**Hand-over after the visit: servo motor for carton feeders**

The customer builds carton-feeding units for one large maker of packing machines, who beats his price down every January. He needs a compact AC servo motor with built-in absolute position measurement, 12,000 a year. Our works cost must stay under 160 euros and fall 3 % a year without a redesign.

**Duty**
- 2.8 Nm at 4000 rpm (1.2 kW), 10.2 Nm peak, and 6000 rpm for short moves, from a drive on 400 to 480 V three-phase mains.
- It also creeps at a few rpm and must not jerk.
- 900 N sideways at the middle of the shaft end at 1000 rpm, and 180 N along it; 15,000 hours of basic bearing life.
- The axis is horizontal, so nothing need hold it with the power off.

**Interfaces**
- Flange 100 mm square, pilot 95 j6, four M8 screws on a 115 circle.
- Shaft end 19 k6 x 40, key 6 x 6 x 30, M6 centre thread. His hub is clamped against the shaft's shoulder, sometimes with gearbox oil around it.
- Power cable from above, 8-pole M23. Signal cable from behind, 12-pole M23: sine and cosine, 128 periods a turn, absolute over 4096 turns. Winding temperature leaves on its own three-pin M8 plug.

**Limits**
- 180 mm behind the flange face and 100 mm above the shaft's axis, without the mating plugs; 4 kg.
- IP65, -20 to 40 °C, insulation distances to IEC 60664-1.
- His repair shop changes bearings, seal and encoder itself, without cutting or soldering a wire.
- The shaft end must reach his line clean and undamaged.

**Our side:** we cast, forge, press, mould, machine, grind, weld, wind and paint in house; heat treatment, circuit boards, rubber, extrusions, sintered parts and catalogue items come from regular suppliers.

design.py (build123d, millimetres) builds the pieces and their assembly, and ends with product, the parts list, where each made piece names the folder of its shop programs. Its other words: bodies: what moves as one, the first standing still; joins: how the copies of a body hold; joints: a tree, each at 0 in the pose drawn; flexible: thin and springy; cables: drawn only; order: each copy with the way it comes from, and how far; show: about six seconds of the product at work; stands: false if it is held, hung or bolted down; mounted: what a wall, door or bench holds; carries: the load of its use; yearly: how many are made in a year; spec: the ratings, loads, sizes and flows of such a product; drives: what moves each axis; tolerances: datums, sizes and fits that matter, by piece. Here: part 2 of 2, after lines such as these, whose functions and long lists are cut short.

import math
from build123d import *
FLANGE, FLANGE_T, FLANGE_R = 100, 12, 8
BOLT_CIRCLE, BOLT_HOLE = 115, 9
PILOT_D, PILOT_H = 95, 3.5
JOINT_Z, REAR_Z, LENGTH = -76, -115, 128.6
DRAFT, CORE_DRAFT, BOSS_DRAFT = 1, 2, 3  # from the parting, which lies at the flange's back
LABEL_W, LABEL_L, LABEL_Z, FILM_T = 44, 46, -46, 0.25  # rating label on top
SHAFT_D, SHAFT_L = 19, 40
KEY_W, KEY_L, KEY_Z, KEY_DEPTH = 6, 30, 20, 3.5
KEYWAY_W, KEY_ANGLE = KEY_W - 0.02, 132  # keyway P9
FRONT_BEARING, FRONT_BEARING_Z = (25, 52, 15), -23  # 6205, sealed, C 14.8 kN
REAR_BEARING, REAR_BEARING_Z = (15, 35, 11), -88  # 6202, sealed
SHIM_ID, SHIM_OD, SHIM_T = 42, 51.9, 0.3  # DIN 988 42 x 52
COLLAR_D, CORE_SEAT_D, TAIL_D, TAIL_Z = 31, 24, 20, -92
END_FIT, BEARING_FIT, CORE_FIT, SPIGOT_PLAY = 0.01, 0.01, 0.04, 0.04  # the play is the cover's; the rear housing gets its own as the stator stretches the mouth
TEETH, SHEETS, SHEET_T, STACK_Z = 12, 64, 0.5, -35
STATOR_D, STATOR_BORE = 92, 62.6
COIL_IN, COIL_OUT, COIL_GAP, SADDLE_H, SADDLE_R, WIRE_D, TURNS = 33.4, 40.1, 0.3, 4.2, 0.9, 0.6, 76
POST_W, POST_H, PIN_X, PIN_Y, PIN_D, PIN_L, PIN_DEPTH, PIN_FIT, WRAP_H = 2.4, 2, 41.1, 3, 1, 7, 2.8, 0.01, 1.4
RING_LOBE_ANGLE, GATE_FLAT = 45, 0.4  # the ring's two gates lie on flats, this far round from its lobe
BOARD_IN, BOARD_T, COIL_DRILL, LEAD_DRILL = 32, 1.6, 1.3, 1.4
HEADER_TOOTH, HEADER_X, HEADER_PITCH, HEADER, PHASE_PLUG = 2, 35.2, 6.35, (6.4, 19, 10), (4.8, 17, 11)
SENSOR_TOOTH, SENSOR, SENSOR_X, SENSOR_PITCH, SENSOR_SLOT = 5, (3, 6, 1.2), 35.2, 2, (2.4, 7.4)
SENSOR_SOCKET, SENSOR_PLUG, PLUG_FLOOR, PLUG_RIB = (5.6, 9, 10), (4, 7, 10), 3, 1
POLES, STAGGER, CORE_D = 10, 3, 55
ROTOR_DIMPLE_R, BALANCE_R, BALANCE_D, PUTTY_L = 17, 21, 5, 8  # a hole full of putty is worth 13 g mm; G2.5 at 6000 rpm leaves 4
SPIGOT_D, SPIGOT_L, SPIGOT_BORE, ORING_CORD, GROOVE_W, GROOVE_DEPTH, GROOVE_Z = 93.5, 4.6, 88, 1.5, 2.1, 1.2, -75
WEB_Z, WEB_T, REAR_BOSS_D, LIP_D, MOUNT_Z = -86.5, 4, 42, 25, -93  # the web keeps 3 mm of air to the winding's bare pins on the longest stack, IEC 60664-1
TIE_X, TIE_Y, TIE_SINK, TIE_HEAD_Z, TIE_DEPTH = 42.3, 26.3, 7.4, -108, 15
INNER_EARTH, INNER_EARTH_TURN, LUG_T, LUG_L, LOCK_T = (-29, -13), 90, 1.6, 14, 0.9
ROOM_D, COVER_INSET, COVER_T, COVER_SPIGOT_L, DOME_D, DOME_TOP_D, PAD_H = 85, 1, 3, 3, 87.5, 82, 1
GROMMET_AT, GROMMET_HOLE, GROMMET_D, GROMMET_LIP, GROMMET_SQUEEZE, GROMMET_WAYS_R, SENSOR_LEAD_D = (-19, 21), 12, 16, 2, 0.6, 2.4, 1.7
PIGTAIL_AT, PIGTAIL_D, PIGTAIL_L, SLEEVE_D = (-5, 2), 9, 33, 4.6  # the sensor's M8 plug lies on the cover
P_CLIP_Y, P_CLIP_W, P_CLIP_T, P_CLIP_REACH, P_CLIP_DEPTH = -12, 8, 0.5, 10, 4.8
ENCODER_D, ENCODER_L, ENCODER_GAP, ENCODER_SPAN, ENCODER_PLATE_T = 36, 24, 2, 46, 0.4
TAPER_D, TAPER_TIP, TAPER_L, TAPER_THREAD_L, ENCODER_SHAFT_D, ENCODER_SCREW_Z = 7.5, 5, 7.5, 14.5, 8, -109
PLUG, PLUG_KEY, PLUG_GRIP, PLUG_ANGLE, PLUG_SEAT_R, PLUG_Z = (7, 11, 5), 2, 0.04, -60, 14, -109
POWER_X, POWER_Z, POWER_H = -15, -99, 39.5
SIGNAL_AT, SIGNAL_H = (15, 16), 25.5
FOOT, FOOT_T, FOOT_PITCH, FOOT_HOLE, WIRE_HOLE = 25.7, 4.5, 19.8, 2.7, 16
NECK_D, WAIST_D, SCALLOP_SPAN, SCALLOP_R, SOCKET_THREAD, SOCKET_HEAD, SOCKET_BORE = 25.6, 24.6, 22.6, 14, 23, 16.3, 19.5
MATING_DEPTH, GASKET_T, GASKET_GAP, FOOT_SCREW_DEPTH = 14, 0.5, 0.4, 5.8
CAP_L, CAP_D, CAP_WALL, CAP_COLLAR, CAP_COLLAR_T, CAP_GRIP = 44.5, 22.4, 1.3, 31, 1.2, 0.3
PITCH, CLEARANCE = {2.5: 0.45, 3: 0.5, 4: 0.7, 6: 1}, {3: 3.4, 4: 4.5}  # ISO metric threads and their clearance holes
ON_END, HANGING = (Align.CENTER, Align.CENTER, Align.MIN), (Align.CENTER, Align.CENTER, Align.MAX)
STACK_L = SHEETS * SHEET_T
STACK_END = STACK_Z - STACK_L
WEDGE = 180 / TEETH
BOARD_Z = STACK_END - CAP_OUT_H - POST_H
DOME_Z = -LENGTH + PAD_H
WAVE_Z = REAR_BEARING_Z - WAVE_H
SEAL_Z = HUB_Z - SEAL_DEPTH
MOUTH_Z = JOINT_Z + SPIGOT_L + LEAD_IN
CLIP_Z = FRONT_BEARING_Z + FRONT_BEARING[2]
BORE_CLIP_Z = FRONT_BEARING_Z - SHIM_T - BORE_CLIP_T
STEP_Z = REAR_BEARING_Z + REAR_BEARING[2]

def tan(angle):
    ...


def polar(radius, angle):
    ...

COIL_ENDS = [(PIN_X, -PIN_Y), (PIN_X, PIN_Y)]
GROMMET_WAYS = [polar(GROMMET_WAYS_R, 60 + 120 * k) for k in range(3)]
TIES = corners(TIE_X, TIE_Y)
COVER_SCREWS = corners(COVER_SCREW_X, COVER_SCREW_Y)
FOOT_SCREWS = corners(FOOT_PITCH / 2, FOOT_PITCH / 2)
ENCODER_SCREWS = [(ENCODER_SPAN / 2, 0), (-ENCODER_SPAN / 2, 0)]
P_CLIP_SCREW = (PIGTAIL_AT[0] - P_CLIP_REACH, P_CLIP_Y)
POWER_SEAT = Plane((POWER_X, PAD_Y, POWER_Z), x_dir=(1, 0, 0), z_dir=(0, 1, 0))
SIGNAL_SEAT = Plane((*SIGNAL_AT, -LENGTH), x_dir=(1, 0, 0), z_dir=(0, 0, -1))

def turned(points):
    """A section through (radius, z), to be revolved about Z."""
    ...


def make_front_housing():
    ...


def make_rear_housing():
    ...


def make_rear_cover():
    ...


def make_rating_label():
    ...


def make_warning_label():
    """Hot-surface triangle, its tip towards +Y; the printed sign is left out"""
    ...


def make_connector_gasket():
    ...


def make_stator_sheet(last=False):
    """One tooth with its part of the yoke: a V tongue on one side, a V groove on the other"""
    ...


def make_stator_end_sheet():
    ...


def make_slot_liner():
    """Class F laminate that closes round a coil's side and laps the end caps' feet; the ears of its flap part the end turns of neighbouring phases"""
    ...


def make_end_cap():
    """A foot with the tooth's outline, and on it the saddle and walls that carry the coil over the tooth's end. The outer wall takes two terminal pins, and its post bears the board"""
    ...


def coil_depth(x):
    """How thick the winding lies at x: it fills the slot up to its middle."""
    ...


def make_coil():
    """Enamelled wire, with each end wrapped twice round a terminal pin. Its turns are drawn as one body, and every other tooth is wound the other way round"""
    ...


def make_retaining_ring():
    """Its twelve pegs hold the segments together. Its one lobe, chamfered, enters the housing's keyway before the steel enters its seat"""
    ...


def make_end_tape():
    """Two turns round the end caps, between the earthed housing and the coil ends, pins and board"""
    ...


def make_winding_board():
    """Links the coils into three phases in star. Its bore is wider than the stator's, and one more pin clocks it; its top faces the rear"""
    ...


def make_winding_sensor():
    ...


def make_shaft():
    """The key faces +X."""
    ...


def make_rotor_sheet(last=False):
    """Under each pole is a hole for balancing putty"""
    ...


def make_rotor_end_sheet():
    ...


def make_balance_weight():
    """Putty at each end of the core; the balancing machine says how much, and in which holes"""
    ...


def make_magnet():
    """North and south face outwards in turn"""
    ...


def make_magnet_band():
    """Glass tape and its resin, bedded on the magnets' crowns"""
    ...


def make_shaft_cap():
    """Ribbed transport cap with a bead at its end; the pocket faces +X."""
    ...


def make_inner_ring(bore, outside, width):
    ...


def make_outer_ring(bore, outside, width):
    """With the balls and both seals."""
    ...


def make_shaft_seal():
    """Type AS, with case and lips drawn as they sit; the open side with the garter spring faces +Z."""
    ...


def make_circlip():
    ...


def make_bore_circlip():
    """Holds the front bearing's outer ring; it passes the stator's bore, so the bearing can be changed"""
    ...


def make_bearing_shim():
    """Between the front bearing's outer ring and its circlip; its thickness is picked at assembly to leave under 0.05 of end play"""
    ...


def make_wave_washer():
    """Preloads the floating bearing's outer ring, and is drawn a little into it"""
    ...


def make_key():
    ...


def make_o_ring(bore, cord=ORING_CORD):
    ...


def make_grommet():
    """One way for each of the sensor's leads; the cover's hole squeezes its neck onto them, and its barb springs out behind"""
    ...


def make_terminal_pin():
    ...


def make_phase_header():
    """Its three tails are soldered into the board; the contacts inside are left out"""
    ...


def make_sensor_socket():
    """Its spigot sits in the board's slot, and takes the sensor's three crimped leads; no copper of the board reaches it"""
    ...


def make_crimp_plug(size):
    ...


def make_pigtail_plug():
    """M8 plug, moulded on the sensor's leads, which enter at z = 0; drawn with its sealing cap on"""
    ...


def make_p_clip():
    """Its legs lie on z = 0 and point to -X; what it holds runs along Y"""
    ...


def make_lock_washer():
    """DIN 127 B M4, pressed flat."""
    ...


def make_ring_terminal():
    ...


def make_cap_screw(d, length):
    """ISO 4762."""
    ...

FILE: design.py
def make_pan_screw(d, length):
    """ISO 7045."""
    head, high = {2.5: (5, 2.1), 3: (5.6, 2.4), 4: (8, 3.1)}[d]
    with BuildPart() as screw:
        revolve(turned([(0, -length), (0.38 * d, -length), (d / 2, 0.12 * d - length), (d / 2, 0), (head / 2, 0), (head / 2, high, 0.58 * high), (0, high)]), Axis.Z)
        with BuildSketch(Plane.XY.offset(high)):
            Rectangle(d, d / 4)
            Rectangle(d / 4, d)
        extrude(amount=-0.55 * high, mode=Mode.SUBTRACT)
    return screw.part


def make_countersunk_screw(d, length):
    """ISO 10642."""
    with BuildPart() as screw:
        revolve(turned([(0, -length), (0.4 * d, -length), (d / 2, 0.1 * d - length), (d / 2, -0.62 * d), (1.12 * d, 0), (0, 0)]), Axis.Z)
        with BuildSketch():
            RegularPolygon(d / 3, 6, major_radius=False)
        extrude(amount=-0.44 * d, mode=Mode.SUBTRACT)
    return screw.part


def make_socket_shell(height):
    """M23 x 1 receptacle: square foot, waisted neck with four scallops over the screws, O-ring groove, thread."""
    neck_z, crest = height - SOCKET_HEAD, SOCKET_THREAD / 2
    thread = [(crest - 0.22 * (k % 2 == 0), neck_z + 5 + k / 2) for k in range(13)]
    head = [(11.3, neck_z), (11.3, neck_z + 0.8), (10.1, neck_z + 0.8), (10.1, neck_z + 2.6), (11.2, neck_z + 2.6), (11, neck_z + 4.5), *thread, (10.9, neck_z + 11.5), (10.8, height - 0.5), (10.4, height)]
    with BuildPart() as shell:
        with BuildSketch(Plane.XZ):
            with BuildLine():
                ThreePointArc((NECK_D / 2, FOOT_T), (WAIST_D / 2 + 0.3 * (height < POWER_H), (FOOT_T + neck_z) / 2), (NECK_D / 2, neck_z))
                Polyline((NECK_D / 2, neck_z), *head, (SOCKET_BORE / 2, height), (SOCKET_BORE / 2, FOOT_T), (NECK_D / 2, FOOT_T))
            make_face()
        revolve(axis=Axis.Z)
        with PolarLocations(SCALLOP_SPAN / 2 + SCALLOP_R, 4, 45):
            Cylinder(SCALLOP_R, neck_z + 0.5, align=ON_END, mode=Mode.SUBTRACT)
        with BuildSketch() as foot:
            Rectangle(FOOT, FOOT)
            chamfer(foot.vertices(), 1.9)
            Circle(WIRE_HOLE / 2, mode=Mode.SUBTRACT)
            with Locations(*FOOT_SCREWS):
                Circle(FOOT_HOLE / 2, mode=Mode.SUBTRACT)
        extrude(amount=FOOT_T)
    return shell.part


def make_socket_insert(height, contacts):
    """Stands on the shell's foot; contacts: (diameter, places)."""
    with BuildPart() as insert:
        with BuildSketch():
            Circle(SOCKET_BORE / 2)
            for d, spots in contacts:
                with Locations(*spots):
                    Circle(d / 2, mode=Mode.SUBTRACT)
        extrude(amount=height - FOOT_T - MATING_DEPTH)
        with Locations((0, SOCKET_BORE / 2 - 0.75, height - FOOT_T - MATING_DEPTH)):
            Box(2, 1.2, MATING_DEPTH - 2, align=ON_END)  # the key that clocks the plug
    return insert.part


def make_contact(d, height):
    with BuildPart() as pin:
        Cylinder(d / 2, height - FOOT_T - 3, align=ON_END)
        fillet(pin.edges().sort_by(Axis.Z)[-1], 0.45 * d)
    return pin.part


def make_encoder_body():
    """Case and spring plate; the plate's feet lie on z = 0."""
    with BuildPart() as body:
        with BuildSketch():
            SlotCenterToCenter(ENCODER_SPAN, 7)
            Circle(ENCODER_D / 2 - 2)
            Circle(ENCODER_D / 2 - 6, mode=Mode.SUBTRACT)
            with Locations(*ENCODER_SCREWS):
                Circle(CLEARANCE[3] / 2, mode=Mode.SUBTRACT)
        extrude(amount=ENCODER_PLATE_T)
        with PolarLocations(ENCODER_D / 2 - 4, 2, 90):
            Cylinder(1.8, ENCODER_GAP, align=ON_END)
        bore, top = ENCODER_SHAFT_D / 2 + 0.03, ENCODER_GAP + ENCODER_L
        revolve(turned([(bore, ENCODER_GAP), (ENCODER_D / 2, ENCODER_GAP), (ENCODER_D / 2, top, 1.5), (bore, top)]), Axis.Z)
        with Locations(Rot(0, 0, -PLUG_ANGLE) * Pos(PLUG_SEAT_R, 0, MOUNT_Z - PLUG_Z)):
            Box(PLUG[0], PLUG[1] - PLUG_GRIP, PLUG[2] - PLUG_GRIP, align=(Align.MIN, Align.CENTER, Align.CENTER), mode=Mode.SUBTRACT)  # its socket
            Box(PLUG[0], PLUG_KEY + 0.2, PLUG[2] / 2 + 1, align=(Align.MIN, Align.CENTER, Align.MIN), mode=Mode.SUBTRACT)  # and the keyway
    return body.part


def make_encoder_shaft():
    """The taper's wide end lies on z = 0."""
    r, top = ENCODER_SHAFT_D / 2, TAIL_Z - ENCODER_SCREW_Z
    with BuildPart() as shaft:
        revolve(turned([(1.6, -TAPER_L), (TAPER_TIP / 2, -TAPER_L), (TAPER_D / 2, 0), (TAPER_D / 2, 1), (r, 1), (r, top), (1.6, top)]), Axis.Z)
    return shaft.part


def make_encoder_plug():
    with BuildPart() as plug:
        Box(*PLUG, align=(Align.MIN, Align.CENTER, Align.CENTER))
        Box(PLUG[0], PLUG_KEY, PLUG[2] / 2 + 0.8, align=(Align.MIN, Align.CENTER, Align.MIN))  # its key
    return plug.part


# ---------------------------------------------------------------- places

MOTOR = Pos(0, 0, FLANGE / 2) * Plane.YZ.location
ROTOR = MOTOR * Rot(0, 0, KEY_ANGLE)
LABEL_SEAT = Pos(0, FLANGE / 2 + (LABEL_Z + FLANGE_T) * tan(DRAFT), LABEL_Z) * Rot(-90 - DRAFT, 0, 0)  # on the drafted top; the sides are alike
TOOTH = [MOTOR * Rot(0, 0, 2 * WEDGE * k) for k in range(TEETH)]
TURNED_ROUND = Rot(180, 0, 0)
POWER = MOTOR * POWER_SEAT.location * Pos(0, 0, GASKET_GAP)
SIGNAL = MOTOR * SIGNAL_SEAT.location * Pos(0, 0, GASKET_GAP)
STACK_MID = STACK_Z - STACK_L / 2
STACK_ENDS = [Pos(0, 0, STACK_Z), Pos(0, 0, STACK_END) * TURNED_ROUND]
POWER_PINS = [polar(4.6, a) for a in (90, 180, 270, 0)]
SPARE_PINS = [polar(7, a) for a in (45, 135, 225, 315)]
SIGNAL_PINS = [polar(6.2, 110 + 40 * k) for k in range(9)] + [polar(2.4, 90 + 120 * k) for k in range(3)]
SENSOR_AT = TOOTH[SENSOR_TOOTH] * Pos(SENSOR_X, 0, STACK_END - SADDLE_H - coil_depth(SENSOR_X)) * Rot(0, WEDGE, 0) * TURNED_ROUND
HEADER_AT = TOOTH[HEADER_TOOTH] * Pos(HEADER_X, 0, BOARD_Z - BOARD_T) * TURNED_ROUND
SOCKET_AT = TOOTH[SENSOR_TOOTH] * Pos(SENSOR_X, 0, BOARD_Z - BOARD_T) * TURNED_ROUND
PINS_AT = [*[tooth * Pos(x, y, BOARD_Z + POST_H + PIN_DEPTH) for tooth in TOOTH for x, y in COIL_ENDS], TOOTH[HEADER_TOOTH] * Pos(PIN_X, 0, BOARD_Z + PIN_DEPTH)]
PACK = SHEETS // 2
PACKS = [ROTOR * Pos(0, 0, STACK_END + row * STACK_L / 2) * Rot(0, 0, row * STAGGER) for row in (0, 1)]
PIGTAIL = MOTOR * Pos(*PIGTAIL_AT, DOME_Z - P_CLIP_T - PIGTAIL_D / 2) * Rot(90, 0, 0)
LUG_AT = MOTOR * Pos(*INNER_EARTH, MOUNT_Z) * Rot(0, 0, INNER_EARTH_TURN) * TURNED_ROUND
PLUG_AT = MOTOR * Rot(0, 0, PLUG_ANGLE) * Pos(PLUG_SEAT_R, 0, PLUG_Z) * TURNED_ROUND

if __name__ == "__main__":
    stator_sheet, rotor_sheet, end_cap, liner, coil, magnet = make_stator_sheet(), make_rotor_sheet(), make_end_cap(), make_slot_liner(), make_coil(), make_magnet()
    ring, tape, gasket, socket_o_ring, warning_label = make_retaining_ring(), make_end_tape(), make_connector_gasket(), make_o_ring(20), make_warning_label()
    stator_end_sheet, rotor_end_sheet, terminal_pin, putty = make_stator_end_sheet(), make_rotor_end_sheet(), make_terminal_pin(), make_balance_weight()
    tie_screw, cover_screw, foot_screw, plate_screw = make_cap_screw(4, 45), make_countersunk_screw(3, 8), make_pan_screw(2.5, 10), make_pan_screw(3, 5)
    power_pin, spare_pin, signal_pin = make_contact(2, POWER_H), make_contact(1, POWER_H), make_contact(1, SIGNAL_H)
    assembly = Compound(children=[
        MOTOR * make_front_housing(),  # Front housing-1
        MOTOR * make_rear_housing(),  # Rear housing-1
        MOTOR * make_rear_cover(),  # Rear cover-1
        MOTOR * LABEL_SEAT * make_rating_label(),  # Rating label-1
        *[MOTOR * Rot(0, 0, a) * LABEL_SEAT * Rot(0, 0, -a) * warning_label for a in (90, -90)],  # Warning label
        MOTOR * Pos(0, 0, FRONT_BEARING_Z) * make_outer_ring(*FRONT_BEARING),  # Front bearing outer ring-1
        MOTOR * Pos(0, 0, FRONT_BEARING_Z) * make_inner_ring(*FRONT_BEARING),  # Front bearing inner ring-1
        MOTOR * Pos(0, 0, REAR_BEARING_Z) * make_outer_ring(*REAR_BEARING),  # Rear bearing outer ring-1
        MOTOR * Pos(0, 0, REAR_BEARING_Z) * make_inner_ring(*REAR_BEARING),  # Rear bearing inner ring-1
        MOTOR * Pos(0, 0, FRONT_BEARING_Z - SHIM_T) * make_bearing_shim(),  # Bearing shim-1
        MOTOR * Pos(0, 0, BORE_CLIP_Z) * make_bore_circlip(),  # Bore circlip-1
        MOTOR * Pos(0, 0, SEAL_Z) * make_shaft_seal(),  # Shaft seal-1
        MOTOR * Pos(0, 0, WAVE_Z) * make_wave_washer(),  # Wave washer-1
        MOTOR * Pos(0, 0, GROOVE_Z + GROOVE_W / 2) * make_o_ring(SPIGOT_D - 2.5),  # Housing O-ring-1
        MOTOR * Pos(0, 0, REAR_Z + GROOVE_DEPTH / 2) * make_o_ring(ROOM_D),  # Cover O-ring-1
        *[MOTOR * Pos(x, y, TIE_HEAD_Z) * TURNED_ROUND * tie_screw for x, y in TIES],  # Tie screw
        *[MOTOR * Pos(x, y, REAR_Z - COVER_T) * TURNED_ROUND * cover_screw for x, y in COVER_SCREWS],  # Cover screw
        *[tooth * Pos(0, 0, STACK_END + n * SHEET_T) * stator_sheet for tooth in TOOTH for n in range(SHEETS - 1)],  # Stator sheet
        *[tooth * Pos(0, 0, STACK_Z - SHEET_T) * stator_end_sheet for tooth in TOOTH],  # Stator end sheet
        *[tooth * Pos(0, 0, STACK_MID) * side * liner for tooth in TOOTH for side in (Rot(), TURNED_ROUND)],  # Slot liner
        *[tooth * end * end_cap for tooth in TOOTH for end in STACK_ENDS],  # End cap
        *[place * TURNED_ROUND * terminal_pin for place in PINS_AT],  # Terminal pin
        *[tooth * Pos(0, 0, STACK_MID) * coil for tooth in TOOTH],  # Coil
        *[MOTOR * end * tape for end in STACK_ENDS],  # End tape
        *[TOOTH[HEADER_TOOTH] * end * Rot(0, 0, -RING_LOBE_ANGLE) * ring for end in STACK_ENDS],  # Retaining ring
        MOTOR * Pos(0, 0, BOARD_Z) * TURNED_ROUND * make_winding_board(),  # Winding board-1
        SENSOR_AT * make_winding_sensor(),  # Winding sensor-1
        HEADER_AT * make_phase_header(),  # Phase header-1
        HEADER_AT * Pos(0, 0, PLUG_FLOOR) * make_crimp_plug(PHASE_PLUG),  # Phase plug-1
        SOCKET_AT * make_sensor_socket(),  # Sensor socket-1
        SOCKET_AT * Pos(0, 0, PLUG_FLOOR) * make_crimp_plug(SENSOR_PLUG),  # Sensor plug-1
        ROTOR * make_shaft(),  # Shaft-1
        *[pack * Pos(0, 0, n * SHEET_T) * rotor_sheet for pack in PACKS for n in range(PACK - 1)],  # Rotor sheet
        *[pack * Pos(0, 0, (PACK - 1) * SHEET_T) * rotor_end_sheet for pack in PACKS],  # Rotor end sheet
        *[pack * Rot(0, 0, 360 * k / POLES) * magnet for pack in PACKS for k in range(POLES)],  # Magnet
        *[pack * Pos(BALANCE_R, 0, row * (STACK_L / 2 - PUTTY_L)) * putty for row, pack in enumerate(PACKS)],  # Balance weight
        ROTOR * Pos(0, 0, STACK_END) * make_magnet_band(),  # Magnet band-1
        ROTOR * Pos(0, 0, CLIP_Z) * make_circlip(),  # Circlip-1
        ROTOR * Pos(SHAFT_D / 2 - KEY_DEPTH, 0, KEY_Z) * Rot(0, 90, 0) * make_key(),  # Key-1
        ROTOR * make_shaft_cap(),  # Shaft cap-1
        MOTOR * Pos(0, 0, MOUNT_Z) * TURNED_ROUND * make_encoder_body(),  # Encoder body-1
        MOTOR * Pos(0, 0, TAIL_Z) * TURNED_ROUND * make_encoder_shaft(),  # Encoder shaft-1
        MOTOR * Pos(0, 0, ENCODER_SCREW_Z) * TURNED_ROUND * make_cap_screw(3, 30),  # Encoder screw-1
        *[MOTOR * Pos(x, y, MOUNT_Z - ENCODER_PLATE_T) * TURNED_ROUND * plate_screw for x, y in ENCODER_SCREWS],  # Spring plate screw
        PLUG_AT * make_encoder_plug(),  # Encoder plug-1
        LUG_AT * make_ring_terminal(),  # Earth terminal-1
        LUG_AT * Pos(0, 0, LUG_T) * make_lock_washer(),  # Lock washer-1
        LUG_AT * Pos(0, 0, LUG_T + LOCK_T) * make_pan_screw(4, 8),  # Earth screw-1
        MOTOR * Pos(*GROMMET_AT, DOME_Z) * TURNED_ROUND * make_grommet(),  # Grommet-1
        PIGTAIL * make_pigtail_plug(),  # Pigtail plug-1
        MOTOR * Pos(PIGTAIL_AT[0], P_CLIP_Y, DOME_Z) * TURNED_ROUND * make_p_clip(),  # P-clip-1
        MOTOR * Pos(*P_CLIP_SCREW, DOME_Z - 2 * P_CLIP_T) * TURNED_ROUND * plate_screw,  # Clip screw-1
        *[seat * Pos(0, 0, -(GASKET_GAP + GASKET_T) / 2) * gasket for seat in (POWER, SIGNAL)],  # Connector gasket
        POWER * make_socket_shell(POWER_H),  # Power socket shell-1
        POWER * Pos(0, 0, FOOT_T) * make_socket_insert(POWER_H, [(2, POWER_PINS), (1, SPARE_PINS)]),  # Power socket insert-1
        *[POWER * Pos(x, y, FOOT_T) * power_pin for x, y in POWER_PINS],  # Power contact
        *[POWER * Pos(x, y, FOOT_T) * spare_pin for x, y in SPARE_PINS],  # Spare contact
        SIGNAL * make_socket_shell(SIGNAL_H),  # Signal socket shell-1
        SIGNAL * Pos(0, 0, FOOT_T) * make_socket_insert(SIGNAL_H, [(1, SIGNAL_PINS)]),  # Signal socket insert-1
        *[SIGNAL * Pos(x, y, FOOT_T) * signal_pin for x, y in SIGNAL_PINS],  # Signal contact
        *[seat * Pos(0, 0, height - SOCKET_HEAD + 1.7) * socket_o_ring for seat, height in ((POWER, POWER_H), (SIGNAL, SIGNAL_H))],  # Socket O-ring
        *[seat * Pos(x, y, FOOT_T) * foot_screw for seat in (POWER, SIGNAL) for x, y in FOOT_SCREWS],  # Socket screw
    ])


def copies(name, count, first=1):
    return [f"{name}-{n}" for n in range(first, first + count)]


def spot(x, y, z, place=MOTOR):
    """A point of a placed piece, in the product's frame."""
    return [round(v, 2) for v in (place * Pos(x, y, z)).position]


def way(x, y, z, place=MOTOR):
    return [round(a - b, 2) for a, b in zip(spot(x, y, z, place), spot(0, 0, 0, place))]


def put(names, towards=None, travel=0, **more):
    step = {"put": names if isinstance(names, list) else [names], **more}
    return {**step, "from": towards, "travel": travel} if towards else step


def gauged(nominal, z, under, over, drawn_over=0):
    """A round face at z with its ISO 286 limits; it is drawn so much over its nominal size."""
    return {"at": [-(nominal + drawn_over) / 2, 0, z], "size": [round(limit - drawn_over, 3) for limit in (under, over)]}


def lead(d, finish, *course):
    """A wire along points of the motor's frame and straight runs [from, to] of the product's; it bends no tighter than three diameters."""
    points, straight = [], {}
    for part in course:
        if isinstance(part, list):
            straight[len(points)] = straight[len(points) + 1] = part
        points += part if isinstance(part, list) else [spot(*part)]
    chords = [straight.get(k, (points[max(k - 1, 0)], points[min(k + 1, len(points) - 1)])) for k in range(len(points))]
    return {"d": d, "finish": finish, "through": [["frame", p, [round(b - a, 2) for a, b in zip(*chord)]] for p, chord in zip(points, chords)]}


def out_of(plug, size, y):
    """A lead where it leaves a crimp plug."""
    return [spot(0, y, PLUG_FLOOR + size[2], plug), spot(0, y, PLUG_FLOOR + size[2] + 1, plug)]


def to_contact(pin, socket):
    return [spot(*pin, -2, socket), spot(*pin, FOOT_T, socket)]


def out_by_grommet(k):
    x, y = GROMMET_AT[0] + GROMMET_WAYS[k][0], GROMMET_AT[1] + GROMMET_WAYS[k][1]
    return [spot(x, y, DOME_Z + COVER_T + GROMMET_LIP), spot(x, y, DOME_Z - GROMMET_LIP)]


FRONT, BACK, UP = [1, 0, 0], [-1, 0, 0], [0, 0, 1]


def tooth_sheets(k):
    """From the rear to the front."""
    return [*copies("Stator sheet", SHEETS - 1, k * (SHEETS - 1) + 1), f"Stator end sheet-{k + 1}"]


def tooth_pins(k):
    return copies("Terminal pin", 2, 2 * k + 1) + [f"Terminal pin-{2 * TEETH + 1}"] * (k == HEADER_TOOTH)


def tooth_steps(k):
    """The sheets are stacked in the die and leave it as one pack. The liners' flaps stand open for winding and are folded down afterwards; they are put folded"""
    sheets = tooth_sheets(k)[::-1]
    return [put(sheets[0]), *[put(sheet, BACK, 2) for sheet in sheets[1:]], put(f"End cap-{2 * k + 1}", FRONT, 6), put(f"End cap-{2 * k + 2}", BACK, 6), put(tooth_pins(k), BACK, 6),
            put(f"Slot liner-{2 * k + 1}", way(0, 1, 0, TOOTH[k]), 10), put(f"Slot liner-{2 * k + 2}", way(0, -1, 0, TOOTH[k]), 10), put(f"Coil-{k + 1}", in_place="wound")]


def tooth_joins(k):
    """The dimples clinch each stack, and class F impregnating varnish bonds its caps, liners and winding."""
    sheets, coil, rear_cap = tooth_sheets(k), f"Coil-{k + 1}", f"End cap-{2 * k + 2}"
    return [*[[a, b, "crimp"] for a, b in zip(sheets, sheets[1:])], [f"End cap-{2 * k + 1}", sheets[-1], "glue"], [rear_cap, sheets[0], "glue"],
            *[[name, coil, "glue"] for name in copies("End cap", 2, 2 * k + 1) + copies("Slot liner", 2, 2 * k + 1)], [sheets[-1], "Front housing-1", "glue"],
            *[[pin, rear_cap, "press"] for pin in tooth_pins(k)], *[[pin, other, "solder"] for pin in tooth_pins(k)[:2] for other in (coil, "Winding board-1")]]


SLEEVE_FROM, SLEEVE_MIDDLE, SLEEVE_END = (-29, 44.5, -135.9), (-24.5, 41, -135), (-13, 29.5, -133)
POWER_SOCKET = "M23 power receptacle, straight, flanged, 8 contacts, 630 V 30 A, IP67"
SIGNAL_SOCKET = "M23 signal receptacle, straight, flanged, 12 contacts, 160 V 7 A, IP67"
ENCODER = "absolute multiturn encoder 36 mm, 128 sine periods, 4096 turns, taper shaft, 7 to 12 V 60 mA"
POWER_PARTS = ["Power socket shell-1", "Power socket insert-1", *copies("Power contact", 4), *copies("Spare contact", 4)]
SIGNAL_PARTS = ["Signal socket shell-1", "Signal socket insert-1", *copies("Signal contact", 12)]
ROTOR_PACKS = [[*copies("Rotor sheet", PACK - 1, row * (PACK - 1) + 1), f"Rotor end sheet-{row + 1}"] for row in (0, 1)]
ROTOR_SHEETS, MAGNETS = ROTOR_PACKS[0] + ROTOR_PACKS[1], copies("Magnet", 2 * POLES)

product = {
    "name": "AC servo motor, 100 mm flange",
    "yearly": 12000,
    "pieces": {
        "Front housing": {"folder": "front_housing", "material": "aluminium A356", "finish": "#2b2c2c paint"},
        "Rear housing": {"folder": "rear_housing", "material": "aluminium A356", "finish": "#2b2c2c paint"},
        "Rear cover": {"folder": "rear_cover", "material": "aluminium A380", "finish": "#2b2c2c paint"},
        "Rating label": {"folder": "rating_label", "material": "PET", "finish": "#b8b8b0 plastic"},
        "Stator sheet": {"folder": "stator_sheet", "material": "electrical steel M400-50A", "finish": "steel"},
        "Stator end sheet": {"folder": "stator_end_sheet", "material": "electrical steel M400-50A", "finish": "steel"},
        # class F laminate DMD 155, polyester film between two resin-filled fleeces; it is cut and folded like the plain film
        "Slot liner": {"folder": "slot_liner", "material": "PET", "finish": "#efe9d2 plastic"},
        "End cap": {"folder": "end_cap", "material": "PPS-GF40", "finish": "#e4dcc0 plastic"},  # it bears the class F winding; PPS is UL 94 V0 without additives
        "Retaining ring": {"folder": "retaining_ring", "material": "PBT-GF30 V0", "finish": "#e4dcc0 plastic"},
        "Winding board": {"folder": "winding_board", "material": "FR4", "finish": "green plastic"},
        "Shaft": {"folder": "shaft", "material": "steel C45", "finish": "bright steel"},
        "Rotor sheet": {"folder": "rotor_sheet", "material": "electrical steel M400-50A", "finish": "steel"},
        "Rotor end sheet": {"folder": "rotor_end_sheet", "material": "electrical steel M400-50A", "finish": "steel"},
        "Shaft cap": {"folder": "shaft_cap", "material": "LDPE", "finish": "#f2d316 plastic", "flexible": True},
        "Warning label": {"bought": "hot-surface warning label ISO 7010 W017, 25 mm triangle, self-adhesive polyester, 150 C", "material": "PET", "finish": "#f5c400 plastic", "grams": 0.09},
        "Connector gasket": {"bought": "flat gasket for M23 flanged receptacle, 0.5 mm, FKM", "material": "rubber FKM", "finish": "black rubber", "grams": 0.3},
        "Coil": {"bought": f"enamelled copper winding wire {WIRE_D} mm, grade 2, class 180, {TURNS} turns", "material": "copper", "finish": "copper", "grams": 21.7},
        "End tape": {"bought": "self-adhesive polyimide insulating tape 17 x 0.06, class H", "material": "polyimide", "finish": "#c98a1c plastic", "grams": 0.77},
        "Magnet": {"bought": "NdFeB arc magnet N42UH, 16 x 16 x 3, 180 C", "material": "neodymium", "finish": "nickel", "grams": 4.8},
        "Magnet band": {"bought": "resin-impregnated glass banding tape, class F", "material": "glass fibre", "finish": "#d8c690 plastic", "grams": 6},
        "Winding sensor": {"bought": "Pt1000 winding temperature sensor, reinforced insulation for 600 V, three leads", "material": "ceramic", "finish": "white plastic", "grams": 0.06},
        "Terminal pin": {"bought": "coil former pin 1 x 7, pointed and barbed, tinned brass", "material": "brass", "finish": "tin", "grams": 0.045},
        "Phase header": {"bought": "keyed board header, 3 poles, 6.35 pitch, 630 V 16 A, 150 C", "material": "PA46 with tinned brass pins", "finish": "white plastic", "grams": 1.6},
        "Phase plug": {"bought": "keyed crimp plug with latch, 3 poles, 6.35 pitch, 630 V 16 A, 150 C", "material": "PA46", "finish": "white plastic", "grams": 1.8},
        "Sensor socket": {"bought": "keyed crimp socket, 3 poles, 2 pitch, 150 C", "material": "PA46", "finish": "white plastic", "grams": 0.5},
        "Sensor plug": {"bought": "keyed crimp plug with latch, 3 poles, 2 pitch, 150 C", "material": "PA46", "finish": "white plastic", "grams": 0.4},
        "Pigtail plug": {"bought": "moulded cable plug M8 A, 3 pins, 60 V 3 A, IP67, 125 C, with sealing cap", "material": "PA66", "finish": "black plastic", "grams": 5},
        "P-clip": {"bought": "P-clip 9 mm, 8 wide, M3, stainless", "material": "stainless steel 304", "finish": "stainless steel", "grams": 1.6, "flexible": True},
        "Balance weight": {"bought": "epoxy balancing putty, class F", "material": "epoxy", "finish": "#3f6fb5 plastic", "grams": 0.31},
        # both bearings are ordered with clearance C3, two FKM seals and polyurea motor grease for -40 to 160 C
        "Front bearing outer ring": {"bought": "BEARING 6205"},
        "Front bearing inner ring": {"bought": "BEARING 6205"},
        "Rear bearing outer ring": {"bought": "BEARING 6202"},
        "Rear bearing inner ring": {"bought": "BEARING 6202"},
        "Shaft seal": {"bought": "rotary shaft seal 25 x 40 x 5, type AS, FKM", "material": "rubber FKM", "finish": "#5a4030 rubber", "grams": 8},
        "Wave washer": {"bought": "wave spring washer for bearing 6202, 34.6 x 28 x 0.4, free height 2.8, 60 N at 1.7", "material": "spring steel", "finish": "bright steel", "grams": 1.02, "flexible": True},
        "Circlip": {"bought": "shaft circlip DIN 471 25 x 1.2, groove 23.9 x 1.3", "material": "spring steel", "finish": "blackened spring steel", "grams": 1.838, "flexible": True},
        "Bore circlip": {"bought": "bore circlip DIN 472 52 x 2, groove 55 x 2.15", "material": "spring steel", "finish": "blackened spring steel", "grams": 8.768, "flexible": True},
        "Bearing shim": {"bought": "shim ring 42 x 52 x 0.3, steel, DIN 988", "material": "steel", "finish": "bright steel", "grams": 1.72},
        "Key": {"bought": "parallel key DIN6885 A 6 x 6 x 30, steel C45", "material": "steel C45", "finish": "bright steel", "grams": 8.1},
        "Housing O-ring": {"bought": "ORING 91x1.5", "material": "rubber FKM"},
        "Cover O-ring": {"bought": "ORING 85x1.5", "material": "rubber FKM"},
        "Socket O-ring": {"bought": "ORING 20x1.5", "material": "rubber FKM"},
        "Grommet": {"bought": "sealing grommet with three ways for 1.7 mm wires, for a 12 mm hole in a 3 mm panel, FKM", "material": "rubber FKM", "finish": "black rubber", "grams": 1.7},
        "Lock washer": {"bought": "spring lock washer M4, DIN 127 B, 4.1 x 7.6 x 0.9", "material": "zinc steel", "finish": "zinc steel", "grams": 0.186},
        "Earth terminal": {"bought": "bare ring terminal 2.5 mm2, M4", "material": "copper, tinned", "finish": "tin", "grams": 1.2},
        # every screw but the earth screw goes in with thread locker
        "Tie screw": {"bought": "ISO4762 M4x45"},
        "Cover screw": {"bought": "ISO10642 M3x8"},
        "Encoder screw": {"bought": "ISO4762 M3x30"},
        "Spring plate screw": {"bought": "ISO7045 M3x5"},
        "Clip screw": {"bought": "ISO7045 M3x5"},
        "Earth screw": {"bought": "ISO7045 M4x8"},
        "Socket screw": {"bought": "ISO7045 M2.5x10", "finish": "zinc steel"},
        "Encoder body": {"bought": ENCODER, "material": "aluminium", "finish": "aluminium", "grams": 62},
        "Encoder shaft": {"bought": ENCODER, "material": "stainless steel", "finish": "stainless steel", "grams": 8},
        "Encoder plug": {"bought": "keyed crimp plug for the encoder, 8 poles, 150 C", "material": "PA46", "finish": "white plastic", "grams": 1},
        "Power socket shell": {"bought": POWER_SOCKET, "material": "zinc", "finish": "nickel", "grams": 42},
        "Power socket insert": {"bought": POWER_SOCKET, "material": "PBT", "finish": "black plastic", "grams": 7},
        "Power contact": {"bought": POWER_SOCKET, "material": "brass", "finish": "gold", "grams": 0.8},
        "Spare contact": {"bought": POWER_SOCKET, "material": "brass", "finish": "gold", "grams": 0.2},
        "Signal socket shell": {"bought": SIGNAL_SOCKET, "material": "zinc", "finish": "nickel", "grams": 28},
        "Signal socket insert": {"bought": SIGNAL_SOCKET, "material": "PBT", "finish": "black plastic", "grams": 3},
        "Signal contact": {"bought": SIGNAL_SOCKET, "material": "brass", "finish": "gold", "grams": 0.1},
    },
    "bodies": {
        "frame": ["Front housing-1"],
        "rotor": ["Shaft-1", *ROTOR_SHEETS, *MAGNETS, "Magnet band-1", *copies("Balance weight", 2), "Front bearing inner ring-1", "Rear bearing inner ring-1", "Circlip-1", "Key-1", "Shaft cap-1", "Encoder shaft-1", "Encoder screw-1"],
    },
    "joints": [{"name": "shaft", "type": "hinge", "on": "frame", "moves": "rotor", "at": spot(0, 0, 0), "axis": FRONT}],  # endless both ways
    # Ten poles and 304 turns a phase: 70 V per 1000 rpm, 4.1 ohms and 13 mH between lines; with hot magnets 3.3 Nm at 3.1 A and 11 Nm at 12 A.
    # The rated point, 2.8 Nm at 4000 rpm, takes 290 V. The top speed of 6000 rpm takes 420 V and is for short moves: 480 V mains give it, and on 400 V the drive weakens the field with 1.2 A.
    "drives": [{"joint": "shaft", "by": ["Coil-1", "Magnet-1"], "rated": 2.8, "peak": 10.2, "speed": 36000, "brake": False}],
    "joins": [
        *[join for k in range(TEETH) for join in tooth_joins(k)],
        ["Retaining ring-1", "Stator end sheet-1", "glue"], ["Retaining ring-2", "Stator sheet-1", "glue"], ["End tape-1", "End cap-1", "glue"], ["End tape-2", "End cap-2", "glue"],
        ["Winding sensor-1", f"Coil-{SENSOR_TOOTH + 1}", "glue"], ["Sensor socket-1", "Winding board-1", "glue"], ["Phase header-1", "Winding board-1", "solder"],
        *[[a, b, "crimp"] for pack in ROTOR_PACKS for a, b in zip(pack, pack[1:])],
        *[[sheet, "Shaft-1", "press"] for sheet in ROTOR_SHEETS[:-3]],
        ["Balance weight-1", ROTOR_SHEETS[0], "glue"], ["Balance weight-2", ROTOR_SHEETS[-1], "glue"],
        *[[magnet, ROTOR_SHEETS[SHEETS // 4 + k // POLES * SHEETS // 2], "glue"] for k, magnet in enumerate(MAGNETS)],
        *[[magnet, "Magnet band-1", "glue"] for magnet in MAGNETS],
        ["Front bearing inner ring-1", "Shaft-1", "press"], ["Rear bearing inner ring-1", "Shaft-1", "press"], ["Key-1", "Shaft-1", "press"], ["Shaft cap-1", "Shaft-1", "press"],
        ["Shaft seal-1", "Front housing-1", "press"], ["Grommet-1", "Rear cover-1", "snap"], ["P-clip-1", "Pigtail plug-1", "clamp"],
        ["Rating label-1", "Front housing-1", "glue"], *[[label, "Front housing-1", "glue"] for label in copies("Warning label", 2)],
        # each plug also clicks in with a latch of its own
        ["Encoder plug-1", "Encoder body-1", "press"], ["Phase plug-1", "Phase header-1", "press"], ["Sensor plug-1", "Sensor socket-1", "press"],
    ],

    # Supply: the drive (400 to 480 V three-phase) gives U, V, W at 3.1 A, 12 A peak, through the power socket, 1 mm2 leads and a plug to the winding board;
    # the drive also fuses the motor, limits its heating and stops it.
    # Earth: a 2.5 mm2 lead takes the fourth contact to its own screw in the rear housing; bare joint faces carry it on to front housing and cover.
    # The four spare contacts are for the brake, which this version lacks.
    # Encoder: 7 to 12 V, 60 mA from the drive; supply, sine, cosine and data take eight contacts of the signal socket.
    # Winding sensor: 1 mA from the drive's temperature input, through the M8 plug and three unbroken flying leads; an open lead trips the drive.
    "cables": [
        # U, V and W, in a bow that lets their plug be drawn
        lead(1.9, "black plastic", out_of(HEADER_AT, PHASE_PLUG, -HEADER_PITCH), (9, 32, -105.5), (-0.5, 30.5, -108.5), (-9, 35.5, -103.5), to_contact(POWER_PINS[3], POWER)),
        lead(1.9, "black plastic", out_of(HEADER_AT, PHASE_PLUG, 0), (13.5, 28.5, -106.5), (2, 25, -109.5), (-9, 27, -103), (-14, 36, -96.5), to_contact(POWER_PINS[2], POWER)),
        lead(1.9, "black plastic", out_of(HEADER_AT, PHASE_PLUG, HEADER_PITCH), (18.5, 25.5, -108), (5.5, 22.5, -113), (-8.5, 23.5, -107), (-16.5, 32.5, -100.5), to_contact(POWER_PINS[1], POWER)),
        lead(2.5, "#7fb52a plastic", [spot(LUG_L - 7, 0, 2.1, LUG_AT), spot(LUG_L, 0, 2.1, LUG_AT)], (-27, 11.5, -96.5), (-21, 24, -101), (-16.5, 35.5, -103), to_contact(POWER_PINS[0], POWER)),
        # the encoder's harness, round its body to the signal socket; its eight cores are drawn as one
        lead(2.8, "grey plastic", [spot(PLUG[0], 0, 0, PLUG_AT), spot(PLUG[0] + 1, 0, 0, PLUG_AT)], (19, -25, -108.5), (28, -24, -107), (34.5, -16.5, -104.5),
             (34, -5, -102.5), (28, 6, -102.5), (22.5, 14, -109.5), to_contact(SIGNAL_PINS[6], SIGNAL)),
        # the winding sensor's own three leads, straight into its socket
        *[lead(0.9, "white plastic", [spot(0, k * SENSOR_PITCH, SENSOR[2], SENSOR_AT), spot(0, k * SENSOR_PITCH, -BOARD_T, SOCKET_AT)]) for k in (-1, 0, 1)],
        # its flying leads: a slack loop that lets the cover come off, then out through the grommet and into the sleeve
        lead(SENSOR_LEAD_D, "#2f5d9e plastic", out_of(SOCKET_AT, SENSOR_PLUG, -SENSOR_PITCH), (-33, 10.5, -103), (-35, -1, -103.5), (-33.5, -14.5, -105.5), (-24.5, -14, -115), (-20, 0.5, -113.5), (-18.5, 13, -113.5),
             out_by_grommet(2), (-22, 20, -141), (-26.3, 25.2, -147.8), (-28.1, 30.4, -150.5), (-28.9, 35.7, -150.8), (-29.1, 41.5, -148.3), (-29, 44.9, -142.7), SLEEVE_FROM),
        lead(SENSOR_LEAD_D, "#d8d45a plastic", out_of(SOCKET_AT, SENSOR_PLUG, 0), (-33, 13.5, -104.5), (-36.5, -0.5, -105.5), (-34.5, -14.5, -108), (-26.5, -13.5, -118), (-23.5, 0, -117), (-23, 13.5, -113),
             out_by_grommet(1), (-23.5, 23.5, -137.5), (-25, 27.5, -140.6), (-25.6, 33, -140.3), (-25.5, 37.1, -138), SLEEVE_MIDDLE),
        lead(SENSOR_LEAD_D, "#e2622a plastic", out_of(SOCKET_AT, SENSOR_PLUG, SENSOR_PITCH), (-28.5, 12.5, -108.5), (-33.5, -3, -102.5), (-29.5, -14.5, -103.5), (-20.5, -13, -110.5), (-19.5, 0.5, -111.5), (-19, 16, -110),
             out_by_grommet(0), (-19, 21.5, -140), (-22, 21.5, -150), (-24.4, 26.3, -158), (-25.3, 32.6, -161.4), (-26, 39.1, -159.9), (-25, 42.2, -154.8), (-22.8, 40.7, -148.5), (-21.3, 36.6, -142.4), SLEEVE_END),
        # the glass braid that gathers them to the M8 plug, drawn with them as one thick wire
        lead(SLEEVE_D, "#d9d9d6 plastic", SLEEVE_FROM, SLEEVE_MIDDLE, SLEEVE_END, (-7, 17, -132.5), [spot(0, 0, -1, PIGTAIL), spot(0, 0, 0, PIGTAIL)]),
    ],
    "order": [
        put("Front housing-1"),
        *[{"group": f"tooth {k + 1}", "steps": tooth_steps(k)} for k in range(TEETH)],
        {"group": "board", "steps": [put("Winding board-1"), put("Phase header-1", BACK, 4), put("Sensor socket-1", BACK, 4)]},
        {"group": "stator", "steps": [put("@tooth 1"), *[put(f"@tooth {k + 1}", FRONT, 62) for k in range(1, TEETH)],
                                      put("Winding sensor-1", BACK, 10), put("@board", BACK, 8), put("End tape-1", in_place="wound"), put("End tape-2", in_place="wound"),
                                      put("Retaining ring-1", FRONT, 22), put("Retaining ring-2", BACK, 30)]},
        put("@stator", BACK, 65),  # varnished, into the housing at 180 C, which leaves 0.2 of play; the rest follows when it is cold
        put(["Front bearing outer ring-1", "Front bearing inner ring-1"], BACK, 90),
        put("Bearing shim-1", BACK, 75), put("Bore circlip-1", BACK, 75),
        {"group": "rotor", "steps": [put("Shaft-1"), *[put(sheet, BACK, 60) for sheet in ROTOR_SHEETS[::-1]],
                                     *[put(magnet, way(*polar(1, k // POLES * STAGGER + 360 * k / POLES), 0, ROTOR), 5) for k, magnet in enumerate(MAGNETS)],
                                     put("Magnet band-1", in_place="wound"),
                                     put("Balance weight-1", BACK, 10), put("Balance weight-2", FRONT, 10),  # balanced in two planes to G2.5, with half a key
                                     put(["Rear bearing outer ring-1", "Rear bearing inner ring-1"], BACK, 18)]},
        put("@rotor", BACK, 135),  # a sleeve through the seal's bore backs up the inner ring
        put("Circlip-1", FRONT, 55),
        put("Shaft seal-1", FRONT, 52),
        {"group": "rear end", "steps": [put("Rear housing-1"), put("Housing O-ring-1", FRONT, 8), put("Wave washer-1", FRONT, 22)]},
        put("@rear end", BACK, 25),
        put(copies("Tie screw", 4), BACK, 55),
        # the power socket comes with its leads, whose plug and ring terminal go down its hole first
        put("Connector gasket-1", UP, 3), put(POWER_PARTS, UP, 5), put("Socket O-ring-1", UP, 17), put(copies("Socket screw", 4), UP, 47),
        put("Phase plug-1", BACK, 35), put("Earth terminal-1", BACK, 26), put("Lock washer-1", BACK, 26), put("Earth screw-1", BACK, 33),
        put(["Encoder body-1", "Encoder shaft-1"], BACK, 35), put("Encoder screw-1", BACK, 45), put(copies("Spring plate screw", 2), BACK, 35),
        {"group": "pigtail", "steps": [put("Pigtail plug-1"), put("P-clip-1", UP, 20)]},
        {"group": "cover", "steps": [put("Rear cover-1"), put("Cover O-ring-1", FRONT, 5), put("Grommet-1", BACK, 8), put("Connector gasket-2", BACK, 3), put(SIGNAL_PARTS, BACK, 5),
                                     put("Socket O-ring-2", BACK, 17), put(copies("Socket screw", 4, 5), BACK, 33), put("@pigtail", BACK, 12), put("Clip screw-1", BACK, 30)]},
        # the cover brings both harnesses, and is held off its seat while they are plugged in
        put("Encoder plug-1", path=[way(6, 0, 0, PLUG_AT), [-15, 0, 0]]), put("Sensor plug-1", BACK, 35),
        put("@cover", BACK, 12),
        put(copies("Cover screw", 4), BACK, 22),
        put("Rating label-1", UP, 3), put("Warning label-1", way(-1, 0, 0), 3), put("Warning label-2", way(1, 0, 0), 3), put("Key-1", way(1, 0, 0, ROTOR), 6), put("Shaft cap-1", FRONT, 43),
    ],
    "show": [{"move": {"shaft": 90}, "seconds": 0.6}, {"move": {"shaft": 180}, "seconds": 0.6}, {"move": {"shaft": -180}, "seconds": 1.3},
             {"move": {"shaft": 1440}, "seconds": 2.5, "steady": True}, {"move": {"shaft": 1080}, "seconds": 1}],
    # The shaft's ratings, at the middle of its end: 900 N at 1000 rpm and 570 N at 4000 rpm. They put 1380 and 870 N on the front bearing, for a basic life of 20700 and 20400 hours.
    "carries": [{"on": ["Shaft-1"], "newtons": 900}],
    # 168.6 long from the cover to the shaft's tip; the cap and the signal socket add the rest
    "spec": {"size": [CAP_L + LENGTH + GASKET_GAP + SIGNAL_H, FLANGE, FLANGE + POWER_H], "grams": 3300, "volts": 400, "watts": 1200, "ip": 65, "mates": [["Front housing-1", f"PCD {BOLT_CIRCLE}"]],
             "loads": [{"on": "Shaft-1", "newtons": 900, "way": [0, 0, -1], "at": spot(0, 0, SHAFT_L / 2)}, {"on": "Shaft-1", "newtons": 180, "way": BACK, "at": spot(0, 0, SHAFT_L)},
                       {"joint": "shaft", "newton_metres": 10.2}]},
    "tolerances": {
        "Shaft": {"datums": [[COLLAR_D / 2 - 1, 0, STACK_Z], [FRONT_BEARING[0] / 2, 0, (FRONT_BEARING_Z + CLIP_Z) / 2]],
                  "features": [gauged(SHAFT_D, KEY_Z, 0.002, 0.015, END_FIT), gauged(FRONT_BEARING[0], (FRONT_BEARING_Z + CLIP_Z) / 2, 0.002, 0.011, BEARING_FIT)]},  # k6, k5
        "Front housing": {"features": [gauged(PILOT_D, PILOT_H / 2, -0.009, 0.013), gauged(STATOR_D, STACK_MID, -0.018, 0.004), gauged(SPIGOT_D, MOUTH_Z - 1.5, -0.018, 0.004)]},  # j6, K6, K6
        "Rear housing": {"features": [gauged(SPIGOT_D, MOUTH_Z - 1.5, -0.011, 0.011), gauged(REAR_BEARING[1], (REAR_BEARING_Z + STEP_Z) / 2, 0.009, 0.025, 2 * BEARING_FIT)]},  # js6, G6
    },
    "stands": False,
    "mounted": ["Front housing-1"],
}
